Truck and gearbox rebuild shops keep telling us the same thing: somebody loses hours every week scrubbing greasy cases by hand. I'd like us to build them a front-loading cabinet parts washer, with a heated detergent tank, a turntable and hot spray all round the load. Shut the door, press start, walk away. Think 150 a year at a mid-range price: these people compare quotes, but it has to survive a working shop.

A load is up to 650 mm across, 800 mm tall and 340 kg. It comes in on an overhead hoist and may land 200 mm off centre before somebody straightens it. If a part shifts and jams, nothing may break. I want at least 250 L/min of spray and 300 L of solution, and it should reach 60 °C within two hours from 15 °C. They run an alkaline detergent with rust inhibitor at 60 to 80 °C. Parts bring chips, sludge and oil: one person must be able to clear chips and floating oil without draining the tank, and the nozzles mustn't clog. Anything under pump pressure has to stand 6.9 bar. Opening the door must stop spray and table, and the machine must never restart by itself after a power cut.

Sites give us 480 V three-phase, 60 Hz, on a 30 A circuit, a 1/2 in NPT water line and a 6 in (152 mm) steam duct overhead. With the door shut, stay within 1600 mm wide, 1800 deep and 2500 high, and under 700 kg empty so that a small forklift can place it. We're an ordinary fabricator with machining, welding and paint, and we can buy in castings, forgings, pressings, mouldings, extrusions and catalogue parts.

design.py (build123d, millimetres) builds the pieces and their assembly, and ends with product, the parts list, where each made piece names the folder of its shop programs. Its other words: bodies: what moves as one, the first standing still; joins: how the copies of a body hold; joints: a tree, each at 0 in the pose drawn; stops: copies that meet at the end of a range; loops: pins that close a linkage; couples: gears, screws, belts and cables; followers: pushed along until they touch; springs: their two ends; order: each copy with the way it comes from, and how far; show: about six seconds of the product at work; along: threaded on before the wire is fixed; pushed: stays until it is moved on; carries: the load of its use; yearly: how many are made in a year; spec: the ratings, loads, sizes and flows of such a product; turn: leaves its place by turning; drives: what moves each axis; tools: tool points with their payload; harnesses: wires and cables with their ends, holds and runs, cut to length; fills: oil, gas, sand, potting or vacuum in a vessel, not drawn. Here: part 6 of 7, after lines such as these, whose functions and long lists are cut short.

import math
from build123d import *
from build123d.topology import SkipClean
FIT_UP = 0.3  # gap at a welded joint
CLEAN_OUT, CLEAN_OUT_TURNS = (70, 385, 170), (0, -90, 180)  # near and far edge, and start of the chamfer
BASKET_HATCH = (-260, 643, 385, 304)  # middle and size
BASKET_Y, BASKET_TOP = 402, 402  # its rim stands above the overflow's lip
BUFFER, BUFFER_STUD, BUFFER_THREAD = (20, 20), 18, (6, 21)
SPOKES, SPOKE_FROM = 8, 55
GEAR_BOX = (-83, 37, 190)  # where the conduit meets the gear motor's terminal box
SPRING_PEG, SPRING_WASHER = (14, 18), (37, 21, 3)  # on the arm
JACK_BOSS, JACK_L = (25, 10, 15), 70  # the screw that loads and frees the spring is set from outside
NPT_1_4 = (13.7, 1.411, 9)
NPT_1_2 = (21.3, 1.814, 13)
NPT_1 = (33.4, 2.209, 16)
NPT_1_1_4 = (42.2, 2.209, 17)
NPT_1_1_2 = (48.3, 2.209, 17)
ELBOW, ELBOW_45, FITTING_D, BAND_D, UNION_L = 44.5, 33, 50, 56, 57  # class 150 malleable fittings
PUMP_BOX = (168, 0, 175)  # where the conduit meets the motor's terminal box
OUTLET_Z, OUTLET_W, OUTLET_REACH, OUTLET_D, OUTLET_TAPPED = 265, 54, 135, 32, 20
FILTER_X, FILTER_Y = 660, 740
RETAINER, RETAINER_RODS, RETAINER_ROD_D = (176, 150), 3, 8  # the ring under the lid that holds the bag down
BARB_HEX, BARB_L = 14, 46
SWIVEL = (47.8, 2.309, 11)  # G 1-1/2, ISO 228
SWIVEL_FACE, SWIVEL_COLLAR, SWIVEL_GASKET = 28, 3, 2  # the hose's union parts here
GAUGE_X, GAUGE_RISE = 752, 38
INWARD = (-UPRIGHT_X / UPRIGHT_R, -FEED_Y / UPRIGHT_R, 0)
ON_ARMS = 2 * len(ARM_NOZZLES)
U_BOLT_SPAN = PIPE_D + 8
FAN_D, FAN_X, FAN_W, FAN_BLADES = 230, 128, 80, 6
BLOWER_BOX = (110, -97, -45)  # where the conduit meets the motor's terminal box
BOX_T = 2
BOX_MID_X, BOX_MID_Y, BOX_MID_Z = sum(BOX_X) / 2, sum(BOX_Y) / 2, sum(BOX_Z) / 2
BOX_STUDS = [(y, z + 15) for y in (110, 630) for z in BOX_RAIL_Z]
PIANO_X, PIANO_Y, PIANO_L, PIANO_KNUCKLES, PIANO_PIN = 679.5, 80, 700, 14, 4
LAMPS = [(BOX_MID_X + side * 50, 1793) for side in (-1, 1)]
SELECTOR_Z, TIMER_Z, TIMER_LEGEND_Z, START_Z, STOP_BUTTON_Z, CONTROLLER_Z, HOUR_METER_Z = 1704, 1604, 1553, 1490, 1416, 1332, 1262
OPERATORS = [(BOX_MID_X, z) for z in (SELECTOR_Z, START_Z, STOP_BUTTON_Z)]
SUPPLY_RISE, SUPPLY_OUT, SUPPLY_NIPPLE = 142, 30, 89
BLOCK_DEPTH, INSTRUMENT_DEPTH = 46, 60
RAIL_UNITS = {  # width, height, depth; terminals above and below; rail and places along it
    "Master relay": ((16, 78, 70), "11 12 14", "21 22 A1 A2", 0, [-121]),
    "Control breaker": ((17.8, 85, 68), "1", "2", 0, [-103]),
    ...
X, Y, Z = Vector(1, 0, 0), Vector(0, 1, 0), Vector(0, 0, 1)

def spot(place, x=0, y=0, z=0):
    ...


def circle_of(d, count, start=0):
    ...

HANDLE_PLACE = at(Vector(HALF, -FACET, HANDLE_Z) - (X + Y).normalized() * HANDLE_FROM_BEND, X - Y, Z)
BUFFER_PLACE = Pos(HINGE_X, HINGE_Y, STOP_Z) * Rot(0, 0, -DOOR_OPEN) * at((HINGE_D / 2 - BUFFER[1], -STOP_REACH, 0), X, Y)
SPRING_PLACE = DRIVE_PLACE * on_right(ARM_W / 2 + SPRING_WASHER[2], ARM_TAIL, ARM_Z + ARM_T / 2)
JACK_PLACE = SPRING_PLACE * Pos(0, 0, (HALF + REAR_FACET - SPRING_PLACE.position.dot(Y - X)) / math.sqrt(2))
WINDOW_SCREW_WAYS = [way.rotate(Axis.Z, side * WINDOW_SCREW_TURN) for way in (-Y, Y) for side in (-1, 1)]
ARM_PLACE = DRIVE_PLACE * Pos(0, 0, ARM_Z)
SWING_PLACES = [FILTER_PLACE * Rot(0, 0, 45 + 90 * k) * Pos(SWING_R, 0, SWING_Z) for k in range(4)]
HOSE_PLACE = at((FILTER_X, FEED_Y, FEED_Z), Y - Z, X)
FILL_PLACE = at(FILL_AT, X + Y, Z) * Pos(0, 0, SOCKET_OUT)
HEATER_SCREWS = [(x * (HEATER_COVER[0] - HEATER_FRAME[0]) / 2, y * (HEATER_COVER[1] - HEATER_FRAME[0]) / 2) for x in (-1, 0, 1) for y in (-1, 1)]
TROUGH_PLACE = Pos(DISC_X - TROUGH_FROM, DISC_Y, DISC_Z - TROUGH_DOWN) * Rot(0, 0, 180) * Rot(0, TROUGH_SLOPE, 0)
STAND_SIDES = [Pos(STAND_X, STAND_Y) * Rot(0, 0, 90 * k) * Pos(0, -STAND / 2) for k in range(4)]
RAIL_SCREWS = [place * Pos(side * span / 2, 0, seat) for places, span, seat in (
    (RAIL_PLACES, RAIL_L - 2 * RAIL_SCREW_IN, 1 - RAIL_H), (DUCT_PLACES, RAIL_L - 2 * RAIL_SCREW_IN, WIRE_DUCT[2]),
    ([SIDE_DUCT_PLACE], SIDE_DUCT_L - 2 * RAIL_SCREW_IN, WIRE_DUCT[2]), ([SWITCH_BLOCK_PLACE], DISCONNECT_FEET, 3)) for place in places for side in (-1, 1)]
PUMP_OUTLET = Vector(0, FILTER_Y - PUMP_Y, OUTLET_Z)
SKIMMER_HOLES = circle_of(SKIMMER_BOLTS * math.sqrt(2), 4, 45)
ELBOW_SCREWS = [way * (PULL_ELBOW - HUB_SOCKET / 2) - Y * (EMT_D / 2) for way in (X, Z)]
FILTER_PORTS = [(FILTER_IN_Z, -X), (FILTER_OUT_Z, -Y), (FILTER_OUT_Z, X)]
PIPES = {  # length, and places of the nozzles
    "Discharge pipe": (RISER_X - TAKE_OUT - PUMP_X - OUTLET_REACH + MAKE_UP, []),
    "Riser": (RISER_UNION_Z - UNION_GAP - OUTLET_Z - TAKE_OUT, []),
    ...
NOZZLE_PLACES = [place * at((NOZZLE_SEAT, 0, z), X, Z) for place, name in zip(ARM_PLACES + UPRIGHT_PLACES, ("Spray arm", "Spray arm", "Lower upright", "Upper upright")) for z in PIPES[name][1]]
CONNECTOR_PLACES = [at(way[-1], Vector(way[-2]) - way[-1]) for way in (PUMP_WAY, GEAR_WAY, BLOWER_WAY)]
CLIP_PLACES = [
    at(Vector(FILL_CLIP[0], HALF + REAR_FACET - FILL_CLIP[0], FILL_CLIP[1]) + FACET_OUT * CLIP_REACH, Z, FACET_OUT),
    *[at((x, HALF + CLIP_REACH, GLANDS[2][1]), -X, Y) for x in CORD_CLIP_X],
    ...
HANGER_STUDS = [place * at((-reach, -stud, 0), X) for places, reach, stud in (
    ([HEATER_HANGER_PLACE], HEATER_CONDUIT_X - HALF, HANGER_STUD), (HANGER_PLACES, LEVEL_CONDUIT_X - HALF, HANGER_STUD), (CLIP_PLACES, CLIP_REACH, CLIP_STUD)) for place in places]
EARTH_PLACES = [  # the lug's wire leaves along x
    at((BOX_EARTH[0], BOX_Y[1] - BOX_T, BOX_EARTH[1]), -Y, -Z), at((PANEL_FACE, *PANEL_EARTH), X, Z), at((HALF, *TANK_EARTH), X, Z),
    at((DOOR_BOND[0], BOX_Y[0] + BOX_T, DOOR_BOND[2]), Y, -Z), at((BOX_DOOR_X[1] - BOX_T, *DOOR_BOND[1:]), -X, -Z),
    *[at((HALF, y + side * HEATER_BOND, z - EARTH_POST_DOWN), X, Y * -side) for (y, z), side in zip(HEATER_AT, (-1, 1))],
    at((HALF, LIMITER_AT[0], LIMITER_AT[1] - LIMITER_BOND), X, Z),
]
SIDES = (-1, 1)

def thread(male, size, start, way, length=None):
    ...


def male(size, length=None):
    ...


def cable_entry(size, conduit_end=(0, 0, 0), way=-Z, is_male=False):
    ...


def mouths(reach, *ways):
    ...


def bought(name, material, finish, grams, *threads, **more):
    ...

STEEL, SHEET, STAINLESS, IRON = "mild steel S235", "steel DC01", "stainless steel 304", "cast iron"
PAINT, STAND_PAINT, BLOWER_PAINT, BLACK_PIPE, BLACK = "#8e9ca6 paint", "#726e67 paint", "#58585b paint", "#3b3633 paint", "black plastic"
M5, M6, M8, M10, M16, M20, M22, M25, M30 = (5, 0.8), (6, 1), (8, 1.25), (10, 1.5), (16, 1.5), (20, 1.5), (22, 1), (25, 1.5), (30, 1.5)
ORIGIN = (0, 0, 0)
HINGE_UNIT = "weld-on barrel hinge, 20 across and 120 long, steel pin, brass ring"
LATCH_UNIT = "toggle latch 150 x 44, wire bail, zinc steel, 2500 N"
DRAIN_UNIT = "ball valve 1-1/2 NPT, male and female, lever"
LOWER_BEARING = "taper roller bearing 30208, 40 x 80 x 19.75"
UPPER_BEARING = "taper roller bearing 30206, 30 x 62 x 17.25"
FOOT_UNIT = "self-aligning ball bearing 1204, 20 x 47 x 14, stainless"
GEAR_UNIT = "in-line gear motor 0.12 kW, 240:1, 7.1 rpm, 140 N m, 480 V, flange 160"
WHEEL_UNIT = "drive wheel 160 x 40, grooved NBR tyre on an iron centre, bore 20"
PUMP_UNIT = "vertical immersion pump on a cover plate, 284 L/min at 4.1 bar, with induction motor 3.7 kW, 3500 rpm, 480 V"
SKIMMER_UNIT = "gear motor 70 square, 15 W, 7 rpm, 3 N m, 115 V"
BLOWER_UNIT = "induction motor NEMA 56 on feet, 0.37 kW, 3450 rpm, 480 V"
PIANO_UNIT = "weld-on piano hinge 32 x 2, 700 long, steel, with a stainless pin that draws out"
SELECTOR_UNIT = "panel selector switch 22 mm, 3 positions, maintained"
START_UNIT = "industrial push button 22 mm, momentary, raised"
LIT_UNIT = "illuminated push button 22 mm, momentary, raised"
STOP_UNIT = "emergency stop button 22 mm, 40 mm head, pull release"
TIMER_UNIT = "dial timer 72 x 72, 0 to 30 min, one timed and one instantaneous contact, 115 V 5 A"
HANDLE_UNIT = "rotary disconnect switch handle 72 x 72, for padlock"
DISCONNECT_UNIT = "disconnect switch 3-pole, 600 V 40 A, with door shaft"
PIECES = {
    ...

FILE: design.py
    "Fill valve": bought("water solenoid valve 1/2 NPT, closed at rest, 115 V 10 W", "brass", BLACK_PIPE, 520, male(NPT_1_2), thread(False, NPT_1_2, (0, 0, 86), -Z)),
    "Drain valve": bought(DRAIN_UNIT, "brass", "brass", 950, male(NPT_1_1_2), thread(False, NPT_1_1_2, (0, 0, 95), -Z)),
    "Drain lever": bought(DRAIN_UNIT, STAINLESS, "stainless steel", 400),
    "Buffer": bought("rubber buffer 20 x 20 with a stainless stud M6 x 18, NBR", "rubber NBR", "black rubber", 15, male(M6, BUFFER_STUD)),
    "Hinge pin half": bought(HINGE_UNIT, STEEL, PAINT, 178),
    "Hinge cap half": bought(HINGE_UNIT, STEEL, PAINT, 102),
    "Hinge ring": bought(HINGE_UNIT, "brass", "brass", 3.4),
    "Latch base": bought(LATCH_UNIT, "zinc steel", "zinc steel", 63),
    "Latch lever": bought(LATCH_UNIT, "zinc steel", "#3f7560 paint", 93),
    "Latch bail": bought(LATCH_UNIT, "zinc steel", "zinc steel", 30),
    "Latch catch": bought("catch plate for toggle latch 150, 44 wide, zinc steel, 4000 N", "zinc steel", "zinc steel", 28),
    "Door switch": bought("safety door switch 31 x 96, tongue interlock, positive opening NC, IP67, 240 V 3 A, with 2 m of cord", "PA6-GF30", STAND_PAINT, 110),
    "Switch tongue": bought("angled tongue 16 x 3 for a guard interlock", STAINLESS, "stainless steel", 22),
    "Door corner guard": bought("self-adhesive corner guard 22 x 1, 1134 long, EPDM on acrylic tape", "rubber EPDM", BLACK, 35),
    "Tank corner guard": bought("self-adhesive corner guard 22 x 1, 374 long, EPDM on acrylic tape", "rubber EPDM", BLACK, 12),
    "Hub seal": bought("rotary shaft seal 60 x 80 x 8, type A, NBR, stainless spring", "rubber NBR", "black rubber", 39),
    "Hub circlip": bought("bore circlip DIN 472 80 x 2.5, groove 83.5 x 2.65, stainless", "stainless spring steel 301", "stainless steel", 24),
    "Lower cup": bought(LOWER_BEARING, "bearing steel 100Cr6", "ground steel", 139),
    "Lower cone": bought(LOWER_BEARING, "bearing steel 100Cr6", "ground steel", 281),
    "Upper cup": bought(UPPER_BEARING, "bearing steel 100Cr6", "ground steel", 82),
    "Upper cone": bought(UPPER_BEARING, "bearing steel 100Cr6", "ground steel", 148),
    "Spindle nut": bought("shaft nut KMK 6 with a locking insert, M30x1.5", "steel", "steel", 60, thread(False, M30, ORIGIN, Z, 9)),
    "Grease nipple": bought("grease nipple M6, DIN 71412", STAINLESS, "stainless steel", 3, male(M6, 5.5)),
    "Gear motor": bought(GEAR_UNIT, "aluminium", "#b5ad9c paint", 9800, cable_entry(M25, GEAR_BOX, -Y)),
    "Gear motor shaft": bought(GEAR_UNIT, "steel C45", "steel", 180),
    "Drive pin": bought("spring pin 6 x 40, ISO 8752, stainless", "stainless spring steel 301", "stainless steel", 6),
    "Roof seal": bought("V-ring seal for a 20 mm shaft, NBR", "rubber NBR", "black rubber", 2),
    "Drive wheel": bought(WHEEL_UNIT, IRON, BLOWER_PAINT, 1900),
    "Drive tyre": bought(WHEEL_UNIT, "rubber NBR", "black rubber", 260),
    "Foot outer ring": bought(FOOT_UNIT, "stainless steel 440C", "ground steel", 48),
    "Foot inner ring": bought(FOOT_UNIT, "stainless steel 440C", "ground steel", 72),
    "Foot seal": bought("rotary shaft seal 20 x 47 x 7, type A, NBR, stainless spring", "rubber NBR", "black rubber", 18),
    "Pump motor": bought(PUMP_UNIT, "aluminium", "grey paint", 27500, cable_entry(M25, PUMP_BOX, -X)),
    "Pump body": bought(PUMP_UNIT, IRON, BLOWER_PAINT, 33000, thread(False, NPT_1_1_4, PUMP_OUTLET + X * OUTLET_REACH, -X, OUTLET_TAPPED)),
    "Pump rotor": bought(PUMP_UNIT, STAINLESS, "stainless steel", 3100),
    "Union": bought("pipe union 1-1/4 NPT, class 150", IRON, BLACK_PIPE, 680, *mouths(UNION_L / 2, Z, -Z)),
    "Elbow": bought("pipe elbow 90 degrees 1-1/4 NPT, class 150", IRON, "blackened steel", 440, *mouths(ELBOW, Z, X)),
    "Hose elbow": bought("pipe elbow 45 degrees 1-1/4 NPT, class 150", IRON, PAINT, 370, *mouths(ELBOW_45, Z, (X - Z).normalized())),
    **{name: bought("pipe tee 1-1/4 NPT, class 150", IRON, finish, 600, *mouths(ELBOW, Z, -Z, X)) for name, finish in (("Tee", PAINT), ("Manifold tee", "blackened steel"))},
    "Pipe cap": bought("pipe cap 1-1/4 NPT, class 150", IRON, "blackened steel", 200, *mouths(0, -Z)),
    "Hose barb": bought("hose barb 38 x 1-1/4 NPT", "zinc steel", "zinc steel", 270, male(NPT_1_1_4)),
    "Swivel adapter": bought("flat-face adapter 1-1/4 NPT to G 1-1/2", "zinc steel", "zinc steel", 290, male(NPT_1_1_4), thread(True, SWIVEL, (0, 0, SWIVEL_FACE), -Z, SWIVEL_FACE - BARB_HEX)),
    "Swivel gasket": bought("fibre sealing ring 32 x 44 x 2", "fibre", "#8a4a3a plastic", 2),
    "Swivel nut": bought("union nut G 1-1/2", "zinc steel", "zinc steel", 125, thread(False, SWIVEL, (0, 0, SWIVEL_COLLAR), -Z, SWIVEL_COLLAR + SWIVEL_GASKET + SWIVEL[2])),
    "Hose tail": bought("flat-face hose tail 38 for a union nut", "zinc steel", "zinc steel", 185),
    "Pressure hose": bought("hose for hot water and oil 38 x 50, NBR, 10 bar", "rubber NBR", "black rubber", 345),
    "Hose clamp": bought("worm-drive hose clamp 50", STAINLESS, "stainless steel", 18),
    "Pipe grommet": bought("rubber grommet 42 x 48 x 3, NBR", "rubber NBR", "black rubber", 6),
    "Drip grommet": bought("rubber grommet 16 x 22 x 3, NBR", "rubber NBR", "black rubber", 3),
    "Reducing bush": bought("reducing bush 1-1/4 x 1/4 NPT", "zinc steel", "zinc steel", 260, male(NPT_1_1_4), thread(False, NPT_1_4, (0, 0, BARB_HEX), -Z, 12)),
    "Gauge elbow": bought("street elbow 1/4 NPT", "brass", "nickel", 60, thread(False, NPT_1_4, (0, 0, GAUGE_RISE), -Z, 11),
                          thread(True, NPT_1_4, (FILTER_X + ELBOW + BARB_HEX - GAUGE_X, 0, 0), -X)),
    "Gauge": bought("pressure gauge 63, 0 to 7 bar, 1/4 NPT below", STAINLESS, "stainless steel", 150, male(NPT_1_4)),
    "Nozzle": bought("flat fan nozzle 1/4 NPT, 65 degrees, 15.8 L/min at 4.1 bar", "stainless steel 420", "stainless steel", 20, male(NPT_1_4)),
    "Side nozzle": bought("flat fan nozzle 1/4 NPT, 120 degrees, 15.8 L/min at 4.1 bar", "stainless steel 420", "stainless steel", 20, male(NPT_1_4)),
    "U bolt": bought("U bolt M8 for 1-1/4 pipe, stainless", STAINLESS, "stainless steel", 62, *[thread(True, M8, (side * U_BOLT_SPAN / 2, 40, 0), -Y, 20) for side in SIDES]),
    "Lid seal": bought("ORING 205x5", "rubber NBR", "black rubber", 16),
    "Cage seal": bought("ORING 178x3", "rubber NBR", "black rubber", 5),
    "Port plug": bought("square-head plug 1-1/4 NPT", IRON, PAINT, 200, male(NPT_1_1_4)),
    "Filter drain plug": bought("square-head plug 1/2 NPT", IRON, BLACK_PIPE, 50, male(NPT_1_2)),
    "Swing pin": bought("spring pin 10 x 24, ISO 8752", "spring steel", "zinc steel", 9),
    "Swing bolt": bought("swing eye bolt M10 x 75, DIN 444", "zinc steel", PAINT, 65, thread(True, M10, (0, 0, 75), -Z, 30)),
    "Eye nut": bought("tall eye nut M10", "zinc steel", "#7d8488 paint", 90, thread(False, M10, ORIGIN, Z, 19)),
    "Filter bag": bought("filter bag trade size 1, 178 x 406, with a ring collar and a strap handle, polypropylene felt, 50 micron", "felt", "white felt", 150),
    "Filter strap": bought("worm-drive band clamp 12 wide, 200 to 250", STAINLESS, PAINT, 75, flexible=True),
    "Skimmer motor": bought(SKIMMER_UNIT, "aluminium", "grey paint", 1450, *[thread(False, M5, place, Z, 10) for place in SKIMMER_HOLES]),
    "Skimmer motor shaft": bought(SKIMMER_UNIT, "steel C45", "steel", 31),
    "Wiper": bought("clip-on wiper strip with a 1.5 lip, 60 long, NBR", "rubber NBR", "black rubber", 4),
    "Oil pail": bought("pail 2.5 L, oil-proof polypropylene", "PP", BLACK, 160),
    "Blower motor": bought(BLOWER_UNIT, STEEL, BLOWER_PAINT, 9600, cable_entry(M20, BLOWER_BOX, Z)),
    "Blower motor shaft": bought(BLOWER_UNIT, "steel C45", "steel", 125),
    "Vent elbow": bought("pressed short duct elbow 152, steel", SHEET, "#837a7a paint", 650),
    "Exhaust hose": bought("corrugated exhaust hose 152, wire-reinforced EPDM", "rubber EPDM", "#575354 rubber", 520, flexible=True),
    "Duct clamp": bought("worm-drive hose clamp 155", STAINLESS, BLOWER_PAINT, 36, flexible=True),
    "Box hinge leaf": bought(PIANO_UNIT, STEEL, PAINT, 230),
    "Box hinge pin": bought(PIANO_UNIT, STAINLESS, "stainless steel", 70),
    "Box door leaf": bought(PIANO_UNIT, STEEL, PAINT, 230),
    "Legend plate": bought("legend plate 46 x 48 for a 22 mm device", "aluminium", "black paint", 5),
    "Stop plate": bought("legend plate 46 x 48 for a 22 mm stop button", "aluminium", "#8c2a2e paint", 5),
    "Start washer": bought("trim washer 38 for a 22 mm device", "aluminium", "aluminium", 2),
    "Timer plate": bought("self-adhesive legend plate 60 x 28", "aluminium", "black paint", 4),
    "Lit bezel": bought(LIT_UNIT, "PA6", BLACK, 20, male(M22, 16)),
    "Lit button": bought(LIT_UNIT, "PC", "#d9cfb4 plastic", 7),
    "Lamp block": bought("contact block with collar, 1 NO 1 NC, 240 V 6 A, and LED 115 V 1 W", "PA6", BLACK, 55, thread(False, M22, ORIGIN, -Z, 15)),
    "Contact block": bought("contact block with collar, 1 NO 1 NC, 240 V 6 A", "PA6", BLACK, 40, thread(False, M22, ORIGIN, -Z, 15)),
    "Selector block": bought("contact block with collar, 2 NO, 240 V 6 A", "PA6", BLACK, 40, thread(False, M22, ORIGIN, -Z, 15)),
    "Selector": bought(SELECTOR_UNIT, "zinc", BLACK, 40, male(M22, 16)),
    "Selector knob": bought(SELECTOR_UNIT, "PA6", BLACK, 8),
    "Start bezel": bought(START_UNIT, "zinc", "chrome", 40, male(M22, 16)),
    "Start button": bought(START_UNIT, "PA6", "#1d2b27 plastic", 6),
    "Stop bezel": bought(STOP_UNIT, "zinc", "chrome", 40, male(M22, 16)),
    "Stop button": bought(STOP_UNIT, "PA6", "#a3242b plastic", 18),
    "Timer": bought(TIMER_UNIT, "ABS V0", "#c4baa6 plastic", 220),
    "Timer dial": bought(TIMER_UNIT, "ABS V0", "#b5a27e plastic", 20),
    "Timer clip": bought("panel mounting clip 72 x 72", "PA6", BLACK, 15),
    "Temperature controller": bought("panel temperature controller 48 x 48, relay output 3 A, 115 V", "ABS V0", BLACK, 150),
    "Hour meter": bought("hour meter 48 x 48, 115 V 1 W", "ABS V0", BLACK, 60),
    "Meter clip": bought("panel mounting clip 48 x 48", "PA6", BLACK, 10),
    "Disconnect plate": bought(HANDLE_UNIT, "PA6", BLACK, 60, male(M22, 15)),
    "Disconnect handle": bought(HANDLE_UNIT, "PA6", BLACK, 35),
    "Disconnect nut": bought("panel nut M22 x 1, nylon", "PA6", BLACK, 2, thread(False, M22, ORIGIN, Z, 5)),
    "Disconnect": bought(DISCONNECT_UNIT, "PA6-GF30 V0", "grey plastic", 190),
    "Disconnect shaft": bought(DISCONNECT_UNIT, "zinc steel", "zinc steel", 50),
    "Supply body": bought("conduit body LB 1 in with cover", "aluminium", "aluminium", 340, thread(False, NPT_1, ORIGIN, Z), thread(False, NPT_1, (0, SUPPLY_RISE, SUPPLY_OUT), -Y, 17)),
    "Supply nipple": bought("rigid conduit nipple 1 x 3-1/2 in", "zinc steel", "zinc steel", 210, thread(True, NPT_1, ORIGIN, Z, 20)),
    "Supply bushing": bought("chase nipple 1 in", "zinc", "zinc", 35, male(NPT_1, 12)),
    "Transformer": bought("control transformer 480/115 V, 250 VA", STEEL, "#2b2b2c paint", 4300),
    "DIN rail": bought("DIN rail 35 x 7.5, 290 long", "zinc steel", "zinc steel", 105),
    "Wire duct": bought("slotted wire duct 40 x 60, 290 long", "PVC", "grey plastic", 75),
    "Duct cover": bought("snap-on cover for a wire duct 40, 290 long", "PVC", "grey plastic", 25),
    "Side duct": bought("slotted wire duct 40 x 60, 530 long", "PVC", "grey plastic", 135),
    "Side duct cover": bought("snap-on cover for a wire duct 40, 530 long", "PVC", "grey plastic", 45),
    "End stop": bought("end stop for a 35 mm rail, 8 wide", "PA6 V0", "grey plastic", 8),
    "Tie mount": bought("self-adhesive cable tie mount 19 x 19", "PA6", "white plastic", 1),
    "Control breaker": bought("circuit breaker 1-pole C2 230 V", "PA6 V0", "white plastic", 110),
    "Transformer breaker": bought("circuit breaker 2-pole D1 480 V", "PA6 V0", "white plastic", 220),
    "Blower overload": bought("motor protection breaker 3-pole 0.63 to 1 A, 480 V", "PA6 V0", "grey plastic", 260),
    "Table overload": bought("motor protection breaker 3-pole 0.25 to 0.4 A, 480 V, with auxiliary contact", "PA6 V0", "grey plastic", 260),
    "Pump overload": bought("motor protection breaker 3-pole 6 to 10 A, 480 V, with auxiliary contact", "PA6 V0", "grey plastic", 280),
    "Heater breaker": bought("circuit breaker 3-pole C20 480 V", "PA6 V0", "white plastic", 330),
    "Week clock": bought("seven-day time switch for rail, two channels, 115 V 16 A", "PA6 V0", "white plastic", 150),
    **{name: bought("relay 2 changeover on a rail socket, coil 115 V, 8 A", "PA6 V0", "#c9822b plastic", 70) for name in ("Relay", "Master relay")},
    "Delay relay": bought("true off-delay time relay for rail, 2 changeover, 0.5 to 3 min, coil 115 V, 8 A", "PA6 V0", "grey plastic", 75),
    "Motor contactor": bought("contactor 3-pole 9 A with 2 NO auxiliary contacts, coil 115 V", "PA6 V0", "grey plastic", 300),
    "Heater contactor": bought("contactor 3-pole 25 A, coil 115 V", "PA6 V0", "grey plastic", 450),
    "Terminal block": bought("screw terminal block 4-pole for a 35 mm rail, 6 mm2, 600 V 40 A", "PA6 V0", "grey plastic", 56),
    "Pull elbow": bought("pull elbow for 3/4 in conduit, set-screw ends", "zinc", PAINT, 170, *[thread(False, M5, place, -Y, 4) for place in ELBOW_SCREWS]),
    "Conduit hanger": bought("stand-off loop clip for 3/4 in conduit, strip 20 x 0.8", "zinc steel", PAINT, 20, flexible=True),
    "Long hanger": bought("long stand-off loop clip for 3/4 in conduit, strip 20 x 0.8", "zinc steel", PAINT, 22, flexible=True),
    "Cord clip": bought("P-clip for a 6 mm cord, strip 12 x 0.8", STAINLESS, "stainless steel", 4, flexible=True),
    "Gland": bought("nylon dome cable gland M16 x 1.5, for cords of 5 to 8", "PA6", "grey plastic", 7, male(M16, 8)),
    "Gland nut": bought("gland locknut M16 x 1.5, nylon", "PA6", "grey plastic", 1.3, thread(False, M16, ORIGIN, Z, 5)),
    "Pump conduit": bought("liquid-tight flexible conduit 23, 700 long", "PVC", "#6f7071 plastic", 260, flexible=True),
    "Blower conduit": bought("liquid-tight flexible conduit 16, 280 long", "PVC", "#3a3a3b plastic", 70, flexible=True),
    "Gear conduit": bought("liquid-tight flexible conduit 23, 1700 long", "PVC", "#3a3a3b plastic", 560, flexible=True),
    "Conduit hub": bought("conduit clamp connector 23, female M25", "zinc", PAINT, 55, thread(False, M25, ORIGIN, Z, 12)),
    "Chase nipple": bought("chase nipple M25", "zinc", "zinc steel", 22, male(M25, 12)),
    "Small hub": bought("conduit clamp connector 16, female M16", "zinc", "zinc steel", 35, thread(False, M16, ORIGIN, Z, 12)),
    "Small nipple": bought("chase nipple M16", "zinc", "zinc steel", 12, male(M16, 12)),
    "Motor connector": bought("conduit clamp connector 23, male M25", "zinc", "zinc steel", 55, cable_entry(M25, is_male=True)),
    "Small connector": bought("conduit clamp connector 16, male M20", "zinc", "zinc steel", 45, cable_entry(M20, is_male=True)),
}


def one(*names):
    return [f"{name}-1" for name in names]


def some(name, *numbers):
    return [f"{name}-{number}" for number in numbers]


def every(name, count):
    return some(name, *range(1, count + 1))


def joined(how, copy, *others):
    return [[copy, other, how] for other in others]


def paired(how, copies, others):
    return [[copy, other, how] for copy, other in zip(copies, others)]


def put(copies, way=None, travel=60, **more):
    return {"put": [copies] if isinstance(copies, str) else copies, **({"from": list(way), "travel": travel} if way else {}), **more}


def lead(copies, *moves):
    return put(copies, path=[list(Vector(move)) for move in moves])


def nozzles(first, last, way):
    numbers = range(first, last + 1)
    return [put(some("Nozzle boss", *numbers), way, 20), put([f"Side nozzle-{k - ON_ARMS}" if k > ON_ARMS else f"Nozzle-{k}" for k in numbers], way, 20)]


def group(name, *steps):
    return {"group": name, "steps": list(steps)}


def joint(name, kind, on, place, axis, span=None, **more):
    return {"name": name, "type": kind, "on": on, "moves": name, "at": list(place), "axis": list(axis), **({"range": list(span)} if span else {}), **more}


def way_of(place, x=0, y=0, z=1):
    return spot(place, x, y, z) - place.position


THREE, FOUR = (1, 2, 3), (1, 2, 3, 4)
BAR_RINGS = ("Inner bar", "Middle bar", "Outer bar")
ON_STUDS = ("Stud washer", "Stud nut")
DECK_STUDS = every("Weld stud", 6) + some("Weld stud", 14, 15)
NOZZLE_PIPES = every("Spray arm", 2) + one("Lower upright", "Upper upright")
CROSS_BARS = [copy for name in BAR_RINGS for copy in every(name, SPOKES)]
ON_RAILS = [[copy for name, (*_, rail, places) in RAIL_UNITS.items() if rail == k for copy in every(name, len(places))] + some("End stop", 2 * k + 1, 2 * k + 2) for k in range(3)]
PAN_PANELS = {f"Pan panel-{k}": (f"Panel handle-{k}", some("Lid cleat", 3 * k + 2, 3 * k + 3, 3 * k + 4)) for k in THREE}
BASKET_DRAW = BASKET_HATCH[1] - BASKET_Y  # the basket is drawn back under its hatch, then lifted
ARM_FOLLOWS = 2  # degrees, for 3 mm of wear on the tyre
LATCH_OPEN, BAIL_OPEN = 100, 100
SWING_OPEN = (180, 188, 183, 176)  # each bolt falls until its eye nut lies on the shell or the strap
EYE_NUT_LOOSE, EYE_NUT_OFF = 1080, 4080
LID_FREED = {name: value for k in FOUR for name, value in ((f"eye nut {k}", EYE_NUT_LOOSE), (f"swing bolt {k}", 90))}
LID_LIFT, LID_ASIDE = 200, 180  # the lid is lifted until its retainer is out, then taken aside
CAGE_LIFT, CAGE_TIP = 445, 6  # the cage is lifted by its loops, then tipped to the rear past the control box
CLAMP_LOOSE, CLAMP_OFF = 1440, 4860

BODIES = {
    "frame": one("Tank floor"),
    "table": one("Table hub", "Hub seal", "Hub circlip", "Lower cup", "Upper cup", "Hub cap", "Grease nipple", "Table centre", "Table rim") + every("Spoke", SPOKES) + CROSS_BARS + every("Table bolt", 4),
    "drive shaft": one("Gear motor shaft", "Drive sleeve", "Drive shaft", "Roof seal", "Drive wheel", "Drive tyre", "Set screw", "Foot inner ring") + every("Drive pin", 2),
    "drive arm": one("Drive arm", "Arm washer", "Foot housing", "Foot outer ring", "Foot seal") + every("Housing bolt", 2) + ["Grease nipple-2"],
    "pump": one("Pump rotor"),
    "blower": one("Blower motor shaft", "Fan disc", "Fan hub", "Fan ring") + every("Fan blade", FAN_BLADES) + ["Set screw-2"],
    "skimmer": one("Skimmer motor shaft", "Skimmer disc", "Skimmer hub") + ["Set screw-3"],
    "door": one("Door shell", "Door top", "Door ledge", "Door skirt", "Door handle", "Latch pad", "Latch base", "Striker", "Switch tongue", "Badge", "Door corner guard", "Lifting boss", "Blanking bolt")
    + [copy for name in ("Striker stud", "Striker washer", "Striker nut", "Tongue screw", "Tongue washer", "Tongue nut") for copy in every(name, 2)]
    + every("Door stile", 2) + every("Buffer pad", 2) + every("Handle bolt", 2) + every("Hinge cap half", 3) + some("Hinge block", 4, 5, 6) + every("Latch screw", 2),
    "latch": one("Latch lever"),
    "bail": one("Latch bail"),
    "box door": one("Box door", "Box gasket", "Box door leaf", "Disconnect plate", "Disconnect nut", "Stay track") + every("Track stud", 2) + every("Track nut", 2)
    + ["Hasp-2", "Earth stud-5", "Earth washer-5", "Earth nut-5"],
    "stay": ["Stay link-1", "Stay screw-2", "Stay nut-2"],
    **{f"clamp {k}": some("Door clamp", k) for k in THREE},
    **{f"clamp screw {k}": some("Clamp screw", k) for k in THREE},
    "disconnect": one("Disconnect handle"),
    "disconnect shaft": one("Disconnect shaft"),
    "selector": one("Selector knob"),
    "timer": one("Timer dial"),
    "start": one("Start button"),
    "stop": one("Stop button"),
    "jog": ["Lit button-1"],
    "reset": ["Lit button-2"],
    "drain": one("Drain lever"),
    "basket lid": one("Basket lid", "Lid handle") + some("Lid cleat", 1, 2),
    "sludge lid": ["Sludge lid-1", "Lid handle-2"] + some("Lid cleat", 3, 4),
    "basket": one("Chip basket", "Basket handle", "Front handle") + every("Basket end", 2),
    **{f"swing bolt {k}": some("Swing bolt", k) for k in FOUR},
    **{f"eye nut {k}": some("Eye nut", k) for k in FOUR},
    "filter lid": one("Filter lid", "Bag retainer") + every("Retainer rod", RETAINER_RODS),
    "filter cage": one("Cage wall", "Cage ring", "Cage floor", "Filter bag") + every("Cage loop", 2),
}

JOINS = [
    # MIG welds
    *joined("weld", "Tank floor-1", *one("Tank front", "Left wall", "Right wall", "Tank back", "Front skid"), *every("Skid", 2)),
    *[join for wall in one("Left wall", "Right wall") for join in joined("weld", wall, *one("Tank front", "Tank back", "Table beam", "Cabinet back", "Drain pan", "Deck bar", "Deck", "Roof"), *every("Skid", 2))],
    *joined("weld", "Left wall-1", *one("Jamb", "Basket rail", "Door stop", "Pail shelf"), *every("Hinge block", 3)),
    *paired("weld", every("Hinge block", 6), every("Hinge pin half", 3) + every("Hinge cap half", 3)),
    *joined("weld", "Right wall-1", "Jamb-2", *every("Heater coupling", 2), *every("Heater box end", 2), *every("Manifold stay", 2), *every("Box rail", 2),
            *every("Filter arm", 2), *every("Small coupling", 3), *one("Float coupling", "Heater box top", "Heater box floor", "Catch pad")),
    *joined("weld", "Tank back-1", "Drain coupling-1", "Overflow coupling-1", "Deck-1"),
    *joined("weld", "Overflow coupling-1", "Overflow elbow-1"),
    *joined("weld", "Small coupling-4", "Fill elbow-1"),
    *[join for rail in every("Basket rail", 2) for join in joined("weld", rail, *one("Deck bar", "Basket stop"))],
    *joined("weld", "Cabinet back-1", "Small coupling-4", *one("Deck", "Deck rib", "Drain pan", "Roof", "Drive shelf", "Jack boss")),
    *joined("weld", "Tank front-1", *one("Drain pan", "Sill", "Upstand")),
    *joined("weld", "Cross beam-1", *one("Tank floor", "Tank front", "Table beam", "Cabinet back")),
    *joined("weld", "Sill-1", *one("Upstand", "Door rest")),
    *joined("weld", "Roof-1", *one("Header", "Switch pad", "Drive stool", "Roof collar"), *some("Weld stud", 7, 8, 9)),
    *joined("weld", "Deck-1", *DECK_STUDS, *one("Deck bar", "Deck rib")),
    *paired("weld", 3 * one("Right wall") + 9 * one("Cabinet back") + 4 * one("Deck"), every("Hanger stud", len(HANGER_STUDS))),
    *paired("weld", one("Box wrap", "Back panel", "Right wall", "Box wrap", "Box door") + 3 * one("Right wall"), every("Earth stud", len(EARTH_PLACES))),
    *joined("weld", "Box rail-1", *some("Weld stud", 10, 12)),
    *joined("weld", "Box rail-2", *some("Weld stud", 11, 13)),
    *joined("weld", "Spindle boss-1", *one("Table beam", "Drain pan")),
    *paired("weld", ["Stool flange-1", "Basket rail-2"], one("Drive stool", "Deck rib")),
    *joined("weld", "Filter post-1", *every("Filter arm", 2)),
    *[join for end in every("Heater box end", 2) for join in joined("weld", end, *one("Heater box top", "Heater box floor"))],
    *joined("weld", "Heater box frame-1", *every("Heater box end", 2), *one("Heater box top", "Heater box floor")),
    *joined("weld", "Basket lid-1", "Lid handle-1", *some("Lid cleat", 1, 2)),
    *joined("weld", "Sludge lid-1", "Lid handle-2", *some("Lid cleat", 3, 4)),
    *[join for panel, (handle, cleats) in PAN_PANELS.items() for join in joined("weld", panel, handle, *cleats)],
    *joined("weld", "Door shell-1", *one("Door top", "Door ledge", "Latch pad", "Buffer pad"), *every("Door stile", 2), *some("Hinge block", 4, 5, 6)),
    *joined("weld", "Door top-1", "Lifting boss-1", *every("Striker stud", 2), *every("Door stile", 2), *every("Buffer pad", 2)),
    *joined("weld", "Door ledge-1", "Door skirt-1", *every("Door stile", 2)),
    *joined("weld", "Table centre-1", *every("Spoke", SPOKES)),
    *joined("weld", "Table rim-1", *every("Spoke", SPOKES)),
    *[join for name in BAR_RINGS for k in range(SPOKES) for join in joined("weld", f"{name}-{k + 1}", *some("Spoke", k + 1, (k + 1) % SPOKES + 1))],
    *joined("weld", "Filter shell-1", *one("Filter dome", "Filter flange", "Cage seat"), *every("Filter port", 3), *every("Filter lug", 8), *every("Tag stud", 2)),
    *joined("weld", "Filter flange-1", *every("Filter lug", 8)),
    *joined("weld", "Filter dome-1", "Small coupling-5"),
    *[join for end in one("Filter lid", "Bag retainer") for join in joined("weld", end, *every("Retainer rod", RETAINER_RODS))],
    *paired("weld", [name for name in NOZZLE_PIPES for _ in PIPES[name[:-2]][1]], every("Nozzle boss", len(NOZZLE_PLACES))),
    *[join for rail in ("Base rail", "Top rail") for k in FOUR for join in joined("weld", f"{rail}-{k}", f"{rail}-{k % 4 + 1}", *some("Stand leg", k, k % 4 + 1))],
    *joined("weld", "Stand brace-1", "Stand leg-2", "Top rail-2"),
    *paired("weld", every("Flange post", 2), some("Stand leg", 2, 3)),
    *joined("weld", "Dish-1", *every("Top rail", 4), *one("Dish rim", "Outlet collar", "Pedestal", "Scroll motor side", "Scroll inlet side")),
    *[join for side in one("Scroll inlet side", "Scroll motor side") for join in joined("weld", side, *one("Scroll wrap", "Scroll throat"))],
    *[join for tie in every("Scroll tie", 2) for join in joined("weld", tie, *one("Pedestal", "Scroll motor side"))],
    *paired("weld", one("Drip tube", "Inlet collar"), one("Scroll wrap", "Inlet plate")),
    *joined("weld", "Fan disc-1", "Fan hub-1", *every("Fan blade", FAN_BLADES)),
    *joined("weld", "Fan ring-1", *every("Fan blade", FAN_BLADES)),
    *joined("weld", "Box wrap-1", *one("Box top", "Box bottom", "Box face", "Box flange"), *every("Panel post", 4)),
    *joined("weld", "Box face-1", *one("Box top", "Box bottom", "Box hinge leaf", "Hasp"), *every("Box lip", 2), *every("Clamp post", 3)),
    *joined("weld", "Box door-1", "Box door leaf-1", "Hasp-2", *every("Track stud", 2)),
    *joined("weld", "Stay bracket-1", *one("Box bottom", "Box face")),
    # TIG welds in stainless steel
    *joined("weld", "Chip basket-1", *every("Basket end", 2)),
    *paired("weld", every("Basket end", 2), one("Front handle", "Basket handle")),
    *joined("weld", "Cage wall-1", *one("Cage ring", "Cage floor")),
    *joined("weld", "Cage ring-1", *every("Cage loop", 2)),
    *paired("weld", one("Skimmer disc", "Hood side"), one("Skimmer hub", "Hood band")),

    *joined("press", "Table hub-1", *one("Lower cup", "Upper cup", "Hub seal", "Hub cap")),
    *joined("snap", "Hub circlip-1", "Table hub-1"),
    *joined("press", "Foot housing-1", *one("Foot outer ring", "Foot seal")),
    *joined("press", "Pressure hose-1", *one("Hose barb", "Hose tail")),
    *joined("press", "Drive shaft-1", "Roof seal-1", *every("Drive pin", 2)),
    *[join for k in FOUR for join in joined("press", f"Swing pin-{k}", *some("Filter lug", 2 * k - 1, 2 * k))],
    *joined("glue", "Door shell-1", *one("Badge", "Door corner guard")),
    *paired("glue", one("Tank corner guard", "Notice plate", "Timer plate", "Box gasket", "Cover gasket"), one("Tank front", "Right wall", "Box wrap", "Box door", "Heater box frame")),
    *paired("glue", every("Tie mount", 9), 2 * one("Back panel") + 3 * one("Box wrap") + 2 * one("Back panel") + 2 * one("Box wrap")),
    *joined("weld", "Vent elbow-1", "Roof-1"),
    *[join for strap in every("Filter strap", 2) for join in joined("clamp", strap, *one("Filter shell", "Filter post"))],
    *paired("clamp", every("Hose clamp", 2) + every("Duct clamp", 2), 2 * one("Pressure hose") + 2 * one("Exhaust hose")),
    *paired("clamp", every("Wiper", 2), 2 * one("Skimmer trough")),
    *paired("clamp", one("Timer clip") + every("Meter clip", 2), one("Timer", "Temperature controller", "Hour meter")),
    *paired("clamp", every("Conduit hub", 5) + one("Small hub"), one("Heater conduit", "Level conduit", "Pump conduit", "Gear conduit", "Heater conduit", "Blower conduit")),
    *paired("clamp", every("Motor connector", 2) + one("Small connector"), one("Pump conduit", "Gear conduit", "Blower conduit")),
    *paired("clamp", every("Conduit hanger", 4) + one("Long hanger"), one("Level conduit", "Tank conduit", "Gear conduit", "Gear conduit", "Heater conduit")),
    *[[device, rail, "snap"] for rail, devices in zip(every("DIN rail", 3), ON_RAILS) for device in devices],
    *paired("snap", every("Duct cover", 3) + one("Side duct cover"), every("Wire duct", 3) + one("Side duct")),
    *paired("rests", one("Cage seal", "Filter bag", "Lid seal", "Oil pail"), one("Cage seat", "Cage ring", "Filter flange", "Pail shelf")),
    *paired("rests", PAN_PANELS, 3 * one("Drain pan")),
]

WELD_CABINET = [
    put("Tank floor-1"), put(every("Skid", 2) + one("Front skid"), -Z),
    put("Tank front-1", -Y, 500), put("Left wall-1", -X), put("Right wall-1", X), put("Tank back-1", Y), put("Drain coupling-1", Y),
    group("overflow", put("Overflow coupling-1"), put("Overflow elbow-1", -Y)), put("@overflow", -Y),
    put("Deck bar-1", Z), put("Deck rib-1", Z), put(every("Basket rail", 2), Z, 1400), put("Basket stop-1", Z, 1400),
    *[put(copy, Z, 1400) for copy in one("Cross beam", "Table beam", "Spindle boss", "Drain pan", "Cabinet back", "Deck")],
    put("Sill-1", Z), put("Upstand-1", Z), put("Door rest-1", Z), put(every("Manifold stay", 2), -Y, 800), put(every("Jamb", 2), Z, 1200),
    put("Drive shelf-1", -Y, 1000), put("Jack boss-1", way_of(JACK_PLACE)),
    group("roof", put("Roof-1"), put("Header-1", -Z), put(one("Switch pad", "Drive stool", "Roof collar") + some("Weld stud", 7, 8, 9), Z), put("Stool flange-1", Z), put("Vent elbow-1", Z)),
    put("@roof", Z), put(DECK_STUDS, Z),
    put(every("Heater coupling", 2) + every("Small coupling", 3) + one("Float coupling", "Catch pad") + every("Filter arm", 2) + every("Box rail", 2), X),
    put("Filter post-1", X), put(some("Weld stud", 10, 11, 12, 13), X), put("Small coupling-4", way_of(FILL_PLACE)), put("Fill elbow-1", -way_of(FILL_PLACE), 1000),
    put(every("Heater box end", 2), X), put("Heater box floor-1", -Z), put("Heater box frame-1", X), put("Heater box top-1", X, 130),
    put(one("Door stop", "Pail shelf") + every("Hinge block", 3), -X), put(every("Hinge pin half", 3), -X), put(some("Earth stud", 3, 6, 7, 8), X, 130),
    *[put(f"Hanger stud-{k}", way_of(stud)) for k, stud in enumerate(HANGER_STUDS, 1)],
]
FIT_TANK = [
    put(every("Heater", 2) + one("Probe", "Temperature limiter", "Float switch", "Low water switch"), X, 800), put("Gland-4", -Z),
    put("Fill valve-1", way_of(FILL_PLACE)), put(one("Drain valve", "Drain lever"), Y),
    group("lower manifold", put("Manifold tee-1"), put("Lower upright-1", -Z), put("Elbow-3", -Z), put("Spray arm-1", INWARD), put("Pipe cap-1", INWARD),
          *nozzles(1, 5, Z), *nozzles(11, 12, INWARD)),
    put("Pipe grommet-1", X), lead("@lower manifold", -Y * 15, Z * 80, -X * 80, -Y * 800),
    group("upper manifold", put("Upper upright-1"), put("Elbow-4", Z), *nozzles(13, 18, INWARD)),
    lead("@upper manifold", Z * 18, -X * 120, -Z * 60, -Y * 800),
    group("top arm", put("Spray arm-2"), put("Pipe cap-2", INWARD), *nozzles(6, 10, -Z)), lead("@top arm", Vector(INWARD) * 18, -Z * 60, -Y * 800),
    lead(every("U bolt", 2), -Y * 80, -X * 60, -Y * 700), lead(every("U bolt nut", 4), Y * 20, Z * 40, -X * 200, -Y * 800), put("Feed pipe-1", X),
]
FIT_TABLE = [
    group("arm", put("Drive arm-1"), put("Arm washer-1", way_of(SPRING_PLACE))), lead("@arm", Z * 30, -Y * 1000), put("Pivot screw-1", Z),
    group("spring", put("Drive spring-1"), put("Spring seat-1", way_of(SPRING_PLACE))), lead("@spring", way_of(SPRING_PLACE, z=SPRING_PEG[1]), Z * 100, -Y * 1000),
    put(one("Drive wheel", "Drive tyre"), -Y, 1000),
    group("foot", put("Foot housing-1"), put(one("Foot outer ring", "Foot inner ring"), Z), put("Foot seal-1", Z), put("Grease nipple-2", way_of(ARM_PLACE, -1, 0, 0))),
    *[lead(copies, -Z * 45, -Y * 200, Z * 100, -Y * 800) for copies in ("@foot", every("Housing bolt", 2))],
    group("shaft", put("Drive shaft-1"), put("Roof seal-1", Z), put("Drive sleeve-1", Z), put("Drive pin-2", -Y)), put("@shaft", Z, 1250), put("Drive pin-1", -Y, 120),
    put(one("Gear motor", "Gear motor shaft"), Z), *[lead(f"Gear motor bolt-{k}", Z * 21, (x, y, 0)) for k, (x, y) in zip(FOUR, circle_of(60, 4, 45))],
    put("Set screw-1", -Y), put("Stool cover-1", -Y, 30), put("Stool cover-2", Y), *[put(f"Stool screw-{k}", way, 20) for k, way in zip(FOUR, WINDOW_SCREW_WAYS)],
    lead("Spindle-1", Z * 70, -Y * 600), put(every("Spindle screw", 4), Z, 160),
    group("hub", put("Table hub-1"), put(one("Lower cup", "Lower cone"), -Z), put("Hub seal-1", -Z), put("Hub circlip-1", -Z), put(one("Upper cup", "Upper cone"), Z)),
    lead("@hub", Z * 120, -Y * 600), put("Spindle nut-1", Z), put("Hub cap-1", Z), put("Grease nipple-1", Z),
    group("table", put("Table centre-1"), put(every("Spoke", SPOKES), Z), put("Table rim-1", Z), put(CROSS_BARS, Z)),
    lead("@table", Z * 50, -Y * 900), put(every("Table bolt", 4), Z, 120),
    group("jack", put("Jack screw-1"), put("Jack nut-1", -way_of(JACK_PLACE), JACK_L)), put("@jack", way_of(JACK_PLACE), JACK_L),
    *[group(f"pan panel {k}", put(panel), put(handle, Z), put(cleats, -Z)) for k, (panel, (handle, cleats)) in zip(THREE, PAN_PANELS.items())],
    lead("@pan panel 1", Z * 16, -X * sum(CLEAN_OUT[:2]), Z * 50, -Y * 120, Z * 50, -Y * 900), *[lead(f"@pan panel {k}", Z * 100, -Y * 600) for k in (2, 3)],  # they pass under the table
]
FIT_PUMP = [
    group("pump", put(one("Pump body", "Pump motor", "Pump rotor")), put("Discharge pipe-1", X), put("Elbow-1", X), put("Riser-1", Z, 170)),
    lead("@pump", Z * 240, Y * 500), put(every("Stud washer", 4), Z, 20), put(every("Stud nut", 4), Z, 20),
    put("Union-1", Z), put("Upper riser-1", Z), put("Elbow-2", Z), put("Close nipple-1", X), put("Union-2", X), put("Close nipple-2", X),
    group("basket", put("Chip basket-1"), put(every("Basket end", 2), Z, 130), put(one("Basket handle", "Front handle"), Z)), lead("@basket", Y * BASKET_DRAW, Z * 200),
    group("skimmer", put("Skimmer bracket-1"), put(one("Skimmer motor", "Skimmer motor shaft"), Y), put(every("Skimmer screw", 4), -Y),
          group("disc", put("Skimmer disc-1"), put("Skimmer hub-1", Y)), put("@disc", -Y), put("Set screw-3", Z, 150),
          group("trough", put("Skimmer trough-1"), put(every("Wiper", 2), way_of(TROUGH_PLACE, -1, 0, 0), 130)),
          put("@trough", way_of(TROUGH_PLACE, 1, 0, 0), 130), lead(every("Trough screw", 2), -Y * 11, Z * 170), put(every("Trough nut", 2), Y)),
    put("@skimmer", Z, 130), put(some("Stud washer", 5, 6), Z, 20), put(some("Stud nut", 5, 6), Z, 20),
    group("hood", put("Hood side-1"), put("Hood band-1", Y)), put("@hood", Z, 220), *[put(some(name, 14, 15), Z, 20) for name in ON_STUDS], lead("Oil pail-1", Z * 8, -X * 200),
    group("basket lid", put("Basket lid-1"), put("Lid handle-1", Z), put(some("Lid cleat", 1, 2), -Z)), put("@basket lid", Z),
    group("sludge lid", put("Sludge lid-1"), put("Lid handle-2", Z), put(some("Lid cleat", 3, 4), -Z)), put("@sludge lid", Z),
]
FIT_FILTER = [
    group("filter", put("Filter shell-1"), put("Cage seat-1", Z, 120), *[put(f"Filter port-{k}", way) for k, (_, way) in zip(FOUR, FILTER_PORTS)],
          *[put(some("Filter lug", 2 * k - 1, 2 * k), way_of(place, 1, 0, 0)) for k, place in zip(FOUR, SWING_PLACES)],
          put("Filter flange-1", Z), put("Filter dome-1", -Z), put("Small coupling-5", -Z), put(every("Tag stud", 2), -Y), put("Filter drain plug-1", -Z), put("Port plug-1", X),
          *[put(f"Swing bolt-{k}", way_of(place, 1, 0, 0)) for k, place in zip(FOUR, SWING_PLACES)],
          *[put(f"Swing pin-{k}", way_of(place, 0, 1, 0), 30) for k, place in zip(FOUR, SWING_PLACES)],
          group("cage", put("Cage wall-1"), put("Cage ring-1", Z), put("Cage floor-1", -Z), put(every("Cage loop", 2), Z)),
          put("Cage seal-1", Z, 130), put("@cage", Z, 600), put("Filter bag-1", Z, 600),
          group("lid", put("Filter lid-1"), put(every("Retainer rod", RETAINER_RODS), -Z), put("Bag retainer-1", -Z)),
          put("Lid seal-1", Z), put("@lid", Z, 160), put(every("Eye nut", 4), Z),
          put("Outlet nipple-1", -Y), put("Hose elbow-1", -Y), put("Hose barb-1", -way_of(HOSE_PLACE)),
          put("Pressure hose-1", -way_of(HOSE_PLACE)), put(every("Hose clamp", 2), -way_of(HOSE_PLACE), 400),
          group("tail", put("Hose tail-1"), put("Swivel nut-1", way_of(HOSE_PLACE), 80)), put("@tail", -way_of(HOSE_PLACE)), put("Swivel gasket-1", -way_of(HOSE_PLACE))),
    put("@filter", X, 250),
    put(every("Filter strap", 2), in_place="opened"),
    group("tee", put("Tee-1"), put("Swivel adapter-1", way_of(HOSE_PLACE))), put("@tee", X, 120, aside={"Swivel nut-1": list(way_of(HOSE_PLACE, z=SWIVEL[2] + FIT_UP))}),
    put("Reducing bush-1", X), put("Gauge elbow-1", X), put("Gauge-1", Z),
]
FIT_DOOR = [
    put(every("Hinge ring", 3), Z), put("Buffer-1", way_of(BUFFER_PLACE)), put("Latch catch-1", X), put(every("Catch screw", 2), X),
    group("buffer", put("Buffer-2"), put("Buffer nut-1", Y)), put("@buffer", -Y), lead("Buffer nut-2", Y * 15, -Z * 60, -Y * 100),
    group("door", put("Door shell-1"), put(every("Door stile", 2), Y), put("Door top-1", Z), put("Lifting boss-1", Y, 300), put("Door ledge-1", -Z), put("Door skirt-1", -Z),
          lead("Buffer pad-1", X * 100, Y * 200), put("Buffer pad-2", Y), put(every("Striker stud", 2), Z), put("Latch pad-1", X), put(some("Hinge block", 4, 5, 6), -X), put(every("Hinge cap half", 3), -X),
          put("Door handle-1", way_of(HANDLE_PLACE)), put(every("Handle bolt", 2), -way_of(HANDLE_PLACE)), put(one("Badge", "Door corner guard"), -Y)),
    lead("@door", Z * 50, -Y * 600), put("Blanking bolt-1", Z), lead(one("Latch base", "Latch lever", "Latch bail"), Y * 8, X * 60),
    lead(every("Latch screw", 2), X * 11, -Y * 120),  # they go in with the lever open
    group("striker", put("Striker-1"), put("Switch tongue-1", Y), put(every("Tongue screw", 2), Y), put(every("Tongue washer", 2), -Y), put(every("Tongue nut", 2), -Y)),
    put("@striker", Z), lead("Door switch-1", Y * 30, Z * 60), put(every("Switch screw", 2), Z), put(every("Striker washer", 2), Z), put(every("Striker nut", 2), Z),
    put("Tank corner guard-1", -Y), put("Notice plate-1", X),
]
FIT_EXHAUST = [
    put("Drip grommet-1", Z),
    group("exhaust", put("Dish-1"), put(one("Dish rim", "Outlet collar"), Z),
          group("scroll", put("Scroll motor side-1"), put("Scroll wrap-1", -X), put("Scroll throat-1", -X, 120), put("Scroll inlet side-1", -X), put("Drip tube-1", -Z)),
          put("@scroll", -Z), put("Pedestal-1", -Z), put("Scroll tie-1", -Y), put("Scroll tie-2", Y),
          *[put(f"{name}-{k}", way_of(side, 0, -1, 0)) for name in ("Top rail", "Stand leg", "Base rail") for k, side in zip(FOUR, STAND_SIDES)], put(one("Stand brace") + every("Flange post", 2), X),
          lead(one("Blower motor", "Blower motor shaft"), X * 35, (Y - Z) * 150, -X * 35, Y * 400), lead(every("Foot bolt", 4), Z * 20, X * 145), put(every("Foot washer", 4), -Z, 15), put(every("Foot nut", 4), -Z, 15),
          group("fan", put("Fan disc-1"), put("Fan hub-1", -X), put(every("Fan blade", FAN_BLADES), -X), put("Fan ring-1", -X)),
          put("@fan", -X, 160), put("Set screw-2", -Y),
          group("inlet", put("Inlet plate-1"), put("Inlet collar-1", -X)), put("@inlet", -X), put(every("Inlet screw", 4), -X)),
    put("@exhaust", Z, 450), *[lead(f"{name}-{k}", Z * 50, way * 120) for k, way in ((7, -Y), (8, X), (9, -X)) for name in ON_STUDS],
    put("Exhaust hose-1", in_place="threaded"), put(every("Duct clamp", 2), in_place="opened"),  # the hose is bent and pushed over its collars
]
FIT_CONTROLS = [
    group("box", put("Box wrap-1"), put(every("Panel post", 4), X, 220), put("Earth stud-1", -Y, 30), put("Earth stud-4", Y, 30),
          put("Box top-1", Z), put("Box bottom-1", -Z), put("Box flange-1", -X), put("Stay bracket-1", X), put("Box face-1", X), put("Box lip-1", X), put("Box lip-2", X),
          put(every("Clamp post", 3) + one("Hasp", "Box hinge leaf"), X),
          group("box door", put("Box door-1"), put("Box door leaf-1", -Y), put("Hasp-2", Y),
                put(["Earth stud-5", *every("Track stud", 2)], -X), put(one("Disconnect plate", "Disconnect handle"), X), put("Earth washer-5", -X), put(["Earth nut-5", "Disconnect nut-1", "Box gasket-1"], -X)),
          put(every("Legend plate", 3) + one("Start washer", "Stop plate", "Timer plate"), -Y), put(one("Temperature controller", "Hour meter", "Supply body"), -Y, 100),
          *[put([f"Lit bezel-{k}", f"Lit button-{k}"], -Y, 100) for k in (1, 2)],
          *[put(one(*unit), -Y, 100) for unit in (("Selector", "Selector knob"), ("Start bezel", "Start button"), ("Stop bezel", "Stop button"), ("Timer", "Timer dial"))],
          put(every("Lamp block", 2) + every("Contact block", 2) + every("Meter clip", 2) + one("Selector block", "Timer clip", "Supply bushing"), Y, 100), put("Supply nipple-1", Z),
          put(every("Gland", 3), -X), lead("Gland nut-1", X * 20, Y * 80, X * 220), lead(some("Gland nut", 2, 3), X * 20, -Y * 80, X * 220), put(some("Tie mount", 3, 4, 5), X, 220),
          lead(some("Tie mount", 8, 9), -Y * 60, X * 220)),
    put("@box", X), *[lead(f"{name}-{k}", X * 30, (0, BOX_MID_Y - y, 30), X * 250) for k, (y, _) in enumerate(BOX_STUDS, 10) for name in ON_STUDS],
    put(every("Flange washer", 2), X), put(every("Flange screw", 2), X),
    group("panel", put("Back panel-1"), put("Earth stud-2", X), put(every("DIN rail", 3) + every("Wire duct", 3) + some("Tie mount", 1, 2, 6, 7) + one("Side duct", "Transformer", "Earth bar"), X),
          put(one("Disconnect", "Disconnect shaft"), X), put(every("Rail screw", len(RAIL_SCREWS)) + every("Transformer screw", 4) + every("Earth bar screw", 2), X, 110),
          *[put(device, X, 100) for devices in ON_RAILS for device in devices]),
    put("Tank conduit-1", -Y, 1000),
    group("level conduit", put("Level conduit-1"), put("Conduit hub-2", Z), put("Pull elbow-1", -Z)),
    lead("@level conduit", -Y * 20, X * 400), put(every("Elbow screw", 2), X),
    group("heater conduit", put("Heater conduit-1"), put("Conduit hub-1", Z), put("Conduit hub-5", -Z)), put("@heater conduit", -Y, 250),
    put(some("Conduit hub", 3, 4), -Z), lead("Small hub-1", -X * 70, -Y * 400),
    lead(every("Chase nipple", 4), Z * 60, X * 250), lead("Chase nipple-5", -Z * 40, -Y * 70, -Z * 60, X * 200), put("Small nipple-1", X, 250),
    *[put(copy, way_of(place), 20) for copy, place in zip(every("Motor connector", 2) + one("Small connector"), CONNECTOR_PLACES)],
    put(one("Pump conduit", "Blower conduit", "Gear conduit"), in_place="threaded"),  # bent and pushed into their connectors
    put(every("Conduit hanger", 4) + one("Long hanger") + every("Cord clip", len(CLIP_PLACES)), in_place="opened"),
    *[put(f"Hanger nut-{k}", way_of(stud), 20) for k, stud in enumerate(HANGER_STUDS, 1)],
    lead("@panel", X * 25, Z * 8, X * 200), put(every("Panel screw", 4), X, 220),
    *[step for name in ("Earth washer", "Earth nut") for step in (lead(f"{name}-1", -Y * 80, X * 150), put(some(name, 2, 3, 6, 7, 8), X, 220), lead(f"{name}-4", Y * 80, X * 100))],
    put(every("Duct cover", 3), X, 150), put("Side duct cover-1", X, 150),
    group("stay", put("Stay link-1"), put("Stay track-1", Z), put("Stay screw-2", Z), put("Stay nut-2", -Z), put(every("Track nut", 2), -X)),  # the nuts go on last, with the door open
    put("@stay", X), lead("Stay screw-1", Z * 50, X * 150), lead("Stay nut-1", -Z * 10, -X * 40, Z * 90, X * 150),
    put("@box door", X, 80), put("Box hinge pin-1", Z, PIANO_L + 60),
    put(every("Door clamp", 3), X), put(every("Clamp screw", 3), X),
    put("Cover gasket-1", X), put(every("Cover spacer", len(HEATER_SCREWS)), X), put("Heater cover-1", X), put(every("Cover screw", len(HEATER_SCREWS)), X),
]

# Supply: 480 V three-phase, 60 Hz, 24 A, through the conduit body to the disconnect Q0.
#   Heaters 2 x 6 kW, 14.4 A: breaker F1, contactor K4, terminals X3, 4 x 4 mm2 silicone in the heater conduit, with the probe's screened lead,
#   which is insulated for 600 V as they are. Each heater and the limiter has an earth lead to a stud of its own on the tank.
#   The temperature limiter opens their three phases at 95 C, whatever K4 does, and is reset by hand.
#   Pump motor 6.5 A: overload Q1, contactor K1, X5, 4 x 2.5 mm2 in the pump conduit.
#   Table gear motor 0.4 A: overload Q2, contactor K2, X6, 4 x 1.5 mm2 in the gear conduit.
#   Blower motor 0.9 A: overload Q3, contactor K3, X2, 4 x 1.5 mm2 in the blower conduit.
#   Earth: the supply's conductor and each outgoing one have a way of their own in the earth bar. Earth studs are masked when coated.
# Control: 115 V, 2 A, from transformer T1 between breakers F2 and F3. Master relay K7 feeds every coil, the fill valve and the skimmer;
#   the stop button S3 or a power cut drops it, and only the lit reset button S4 brings it back.
#   Floats, X4, 4 x 1 mm2 in the level conduit: low water drops relay K5, and with it wash, table and heat;
#   the upper float opens the fill valve, X8, through relay K6, which stays up during a wash and for 2 min after it, while the solution drains back.
#   Table: a contact of K1 works K2 in a wash, and so does the jog button S5 while it is held. Both are fed through the door switch,
#   so neither can feed the pump's coil past an open door. S5's lamp shows the wash.
#   Wash: K5, door switch (X1), Q1 and Q2 lie in series with the start button S2, which K1 bridges until the timer KT runs out.
#   Heat: K5, channel 1 of the clock P1 and the temperature controller TC work K4. Skimmer, X7: channel 2, while K6 finds no wash.
#   Blower: the selector S1 runs it for the 2 min after a wash, while K6 is still up and KT has dropped, or never, or always.
#   Door switch, fill valve and skimmer have cords of 3 x 1 mm2.
PHASES = ("brown", "orange", "yellow")
EARTH = "green-yellow"
HOT_WIRE = "600 V silicone"
RAIL_TAGS = {
    "Control breaker": "F3", "Transformer breaker": "F2", "Heater breaker": "F1", "Pump overload": "Q1", "Table overload": "Q2", "Blower overload": "Q3",
    "Week clock": "P1", "Relay": "K5", "Delay relay": "K6", "Master relay": "K7", "Motor contactor": "K1 K2 K3", "Heater contactor": "K4", "Terminal block": "X1 X2 X3 X4 X5 X6 X7 X8",
}
FRONT_TAGS = {  # copy, place on the box's front, depth, terminals
    "S5": ("Lamp block-1", LAMPS[0], BOX_T + BLOCK_DEPTH, "13 14 X1 X2"),
    "S4": ("Lamp block-2", LAMPS[1], BOX_T + BLOCK_DEPTH, "13 14 X1 X2"),
    "S1": ("Selector block-1", OPERATORS[0], BOX_T + BLOCK_DEPTH, "13 14 23 24"),
    "KT": ("Timer-1", (BOX_MID_X, TIMER_Z), INSTRUMENT_DEPTH, "A1 A2 15 16 21 22"),
    "S2": ("Contact block-1", OPERATORS[1], BOX_T + BLOCK_DEPTH, "13 14"),
    "S3": ("Contact block-2", OPERATORS[2], BOX_T + BLOCK_DEPTH, "21 22"),
    "TC": ("Temperature controller-1", (BOX_MID_X, CONTROLLER_Z + 12), INSTRUMENT_DEPTH, "L N 11 14"),
    "P2": ("Hour meter-1", (BOX_MID_X, HOUR_METER_Z), INSTRUMENT_DEPTH, "L N"),
}
THREE_PHASE = [  # net, mm2, amps, from the lower terminals of the first through the upper ones of the others
    ("1L", 4, 14.4, "Q0 F1"), ("1L", 4, 8.4, "Q0 Q1 Q2 Q3"),
    ("2L", 4, 14.4, "F1 K4"), ("2T", 4, 14.4, "K4 X3"), ("3L", 2.5, 6.5, "Q1 K1"), ("3T", 2.5, 6.5, "K1 X5"),
    ("4L", 1.5, 0.4, "Q2 K2"), ("4T", 1.5, 0.4, "K2 X6"), ("5L", 1.5, 0.9, "Q3 K3"), ("5T", 1.5, 0.9, "K3 X2"),
]
CONTROL = {  # net: the terminals that its wires join in turn
    "115V": "T1:X1 F3:1", "FUSED": "F3:2 P1:L S3:21", "SAFE": "S3:22 S4:13 K7:11", "ON": "S4:X1 S1:23 S4:14 TC:L K7:14 K7:A1 K6:11 K5:11 X4:1",
    "LEVEL": "X4:2 K5:A1", "TOP UP": "X4:3 K6:21", "FILL": "K6:22 X8:1",
    "WET": "P1:11 K5:14 X1:1", "SHUT": "X1:2 K1:24 Q1:13 S5:13", "PUMP OK": "Q1:14 Q2:13", "READY": "Q2:14 K1:13 S2:13",
    "RUN": "KT:A1 S2:14 K1:14 KT:15", "WASH": "S5:X1 KT:16 K1:A1 K6:A1 P2:L", "TURN": "S5:14 K2:A1 K1:23", "BLOW": "S1:14 K3:A1 S1:24",
    "HEAT TIME": "P1:14 TC:11", "HEAT": "TC:14 K4:A1", "STILL": "K6:12 P1:21", "SKIM": "P1:24 X7:1", "CYCLE": "K6:14 KT:21", "PURGE": "KT:22 S1:13",
}
NEUTRAL = "T1:X2 X8:2 X7:2 K4:A2 K1:A2 K2:A2 K3:A2 K6:A2 K5:A2 P1:N K7:A2 S4:X2 S5:X2 KT:A2 TC:N P2:N"
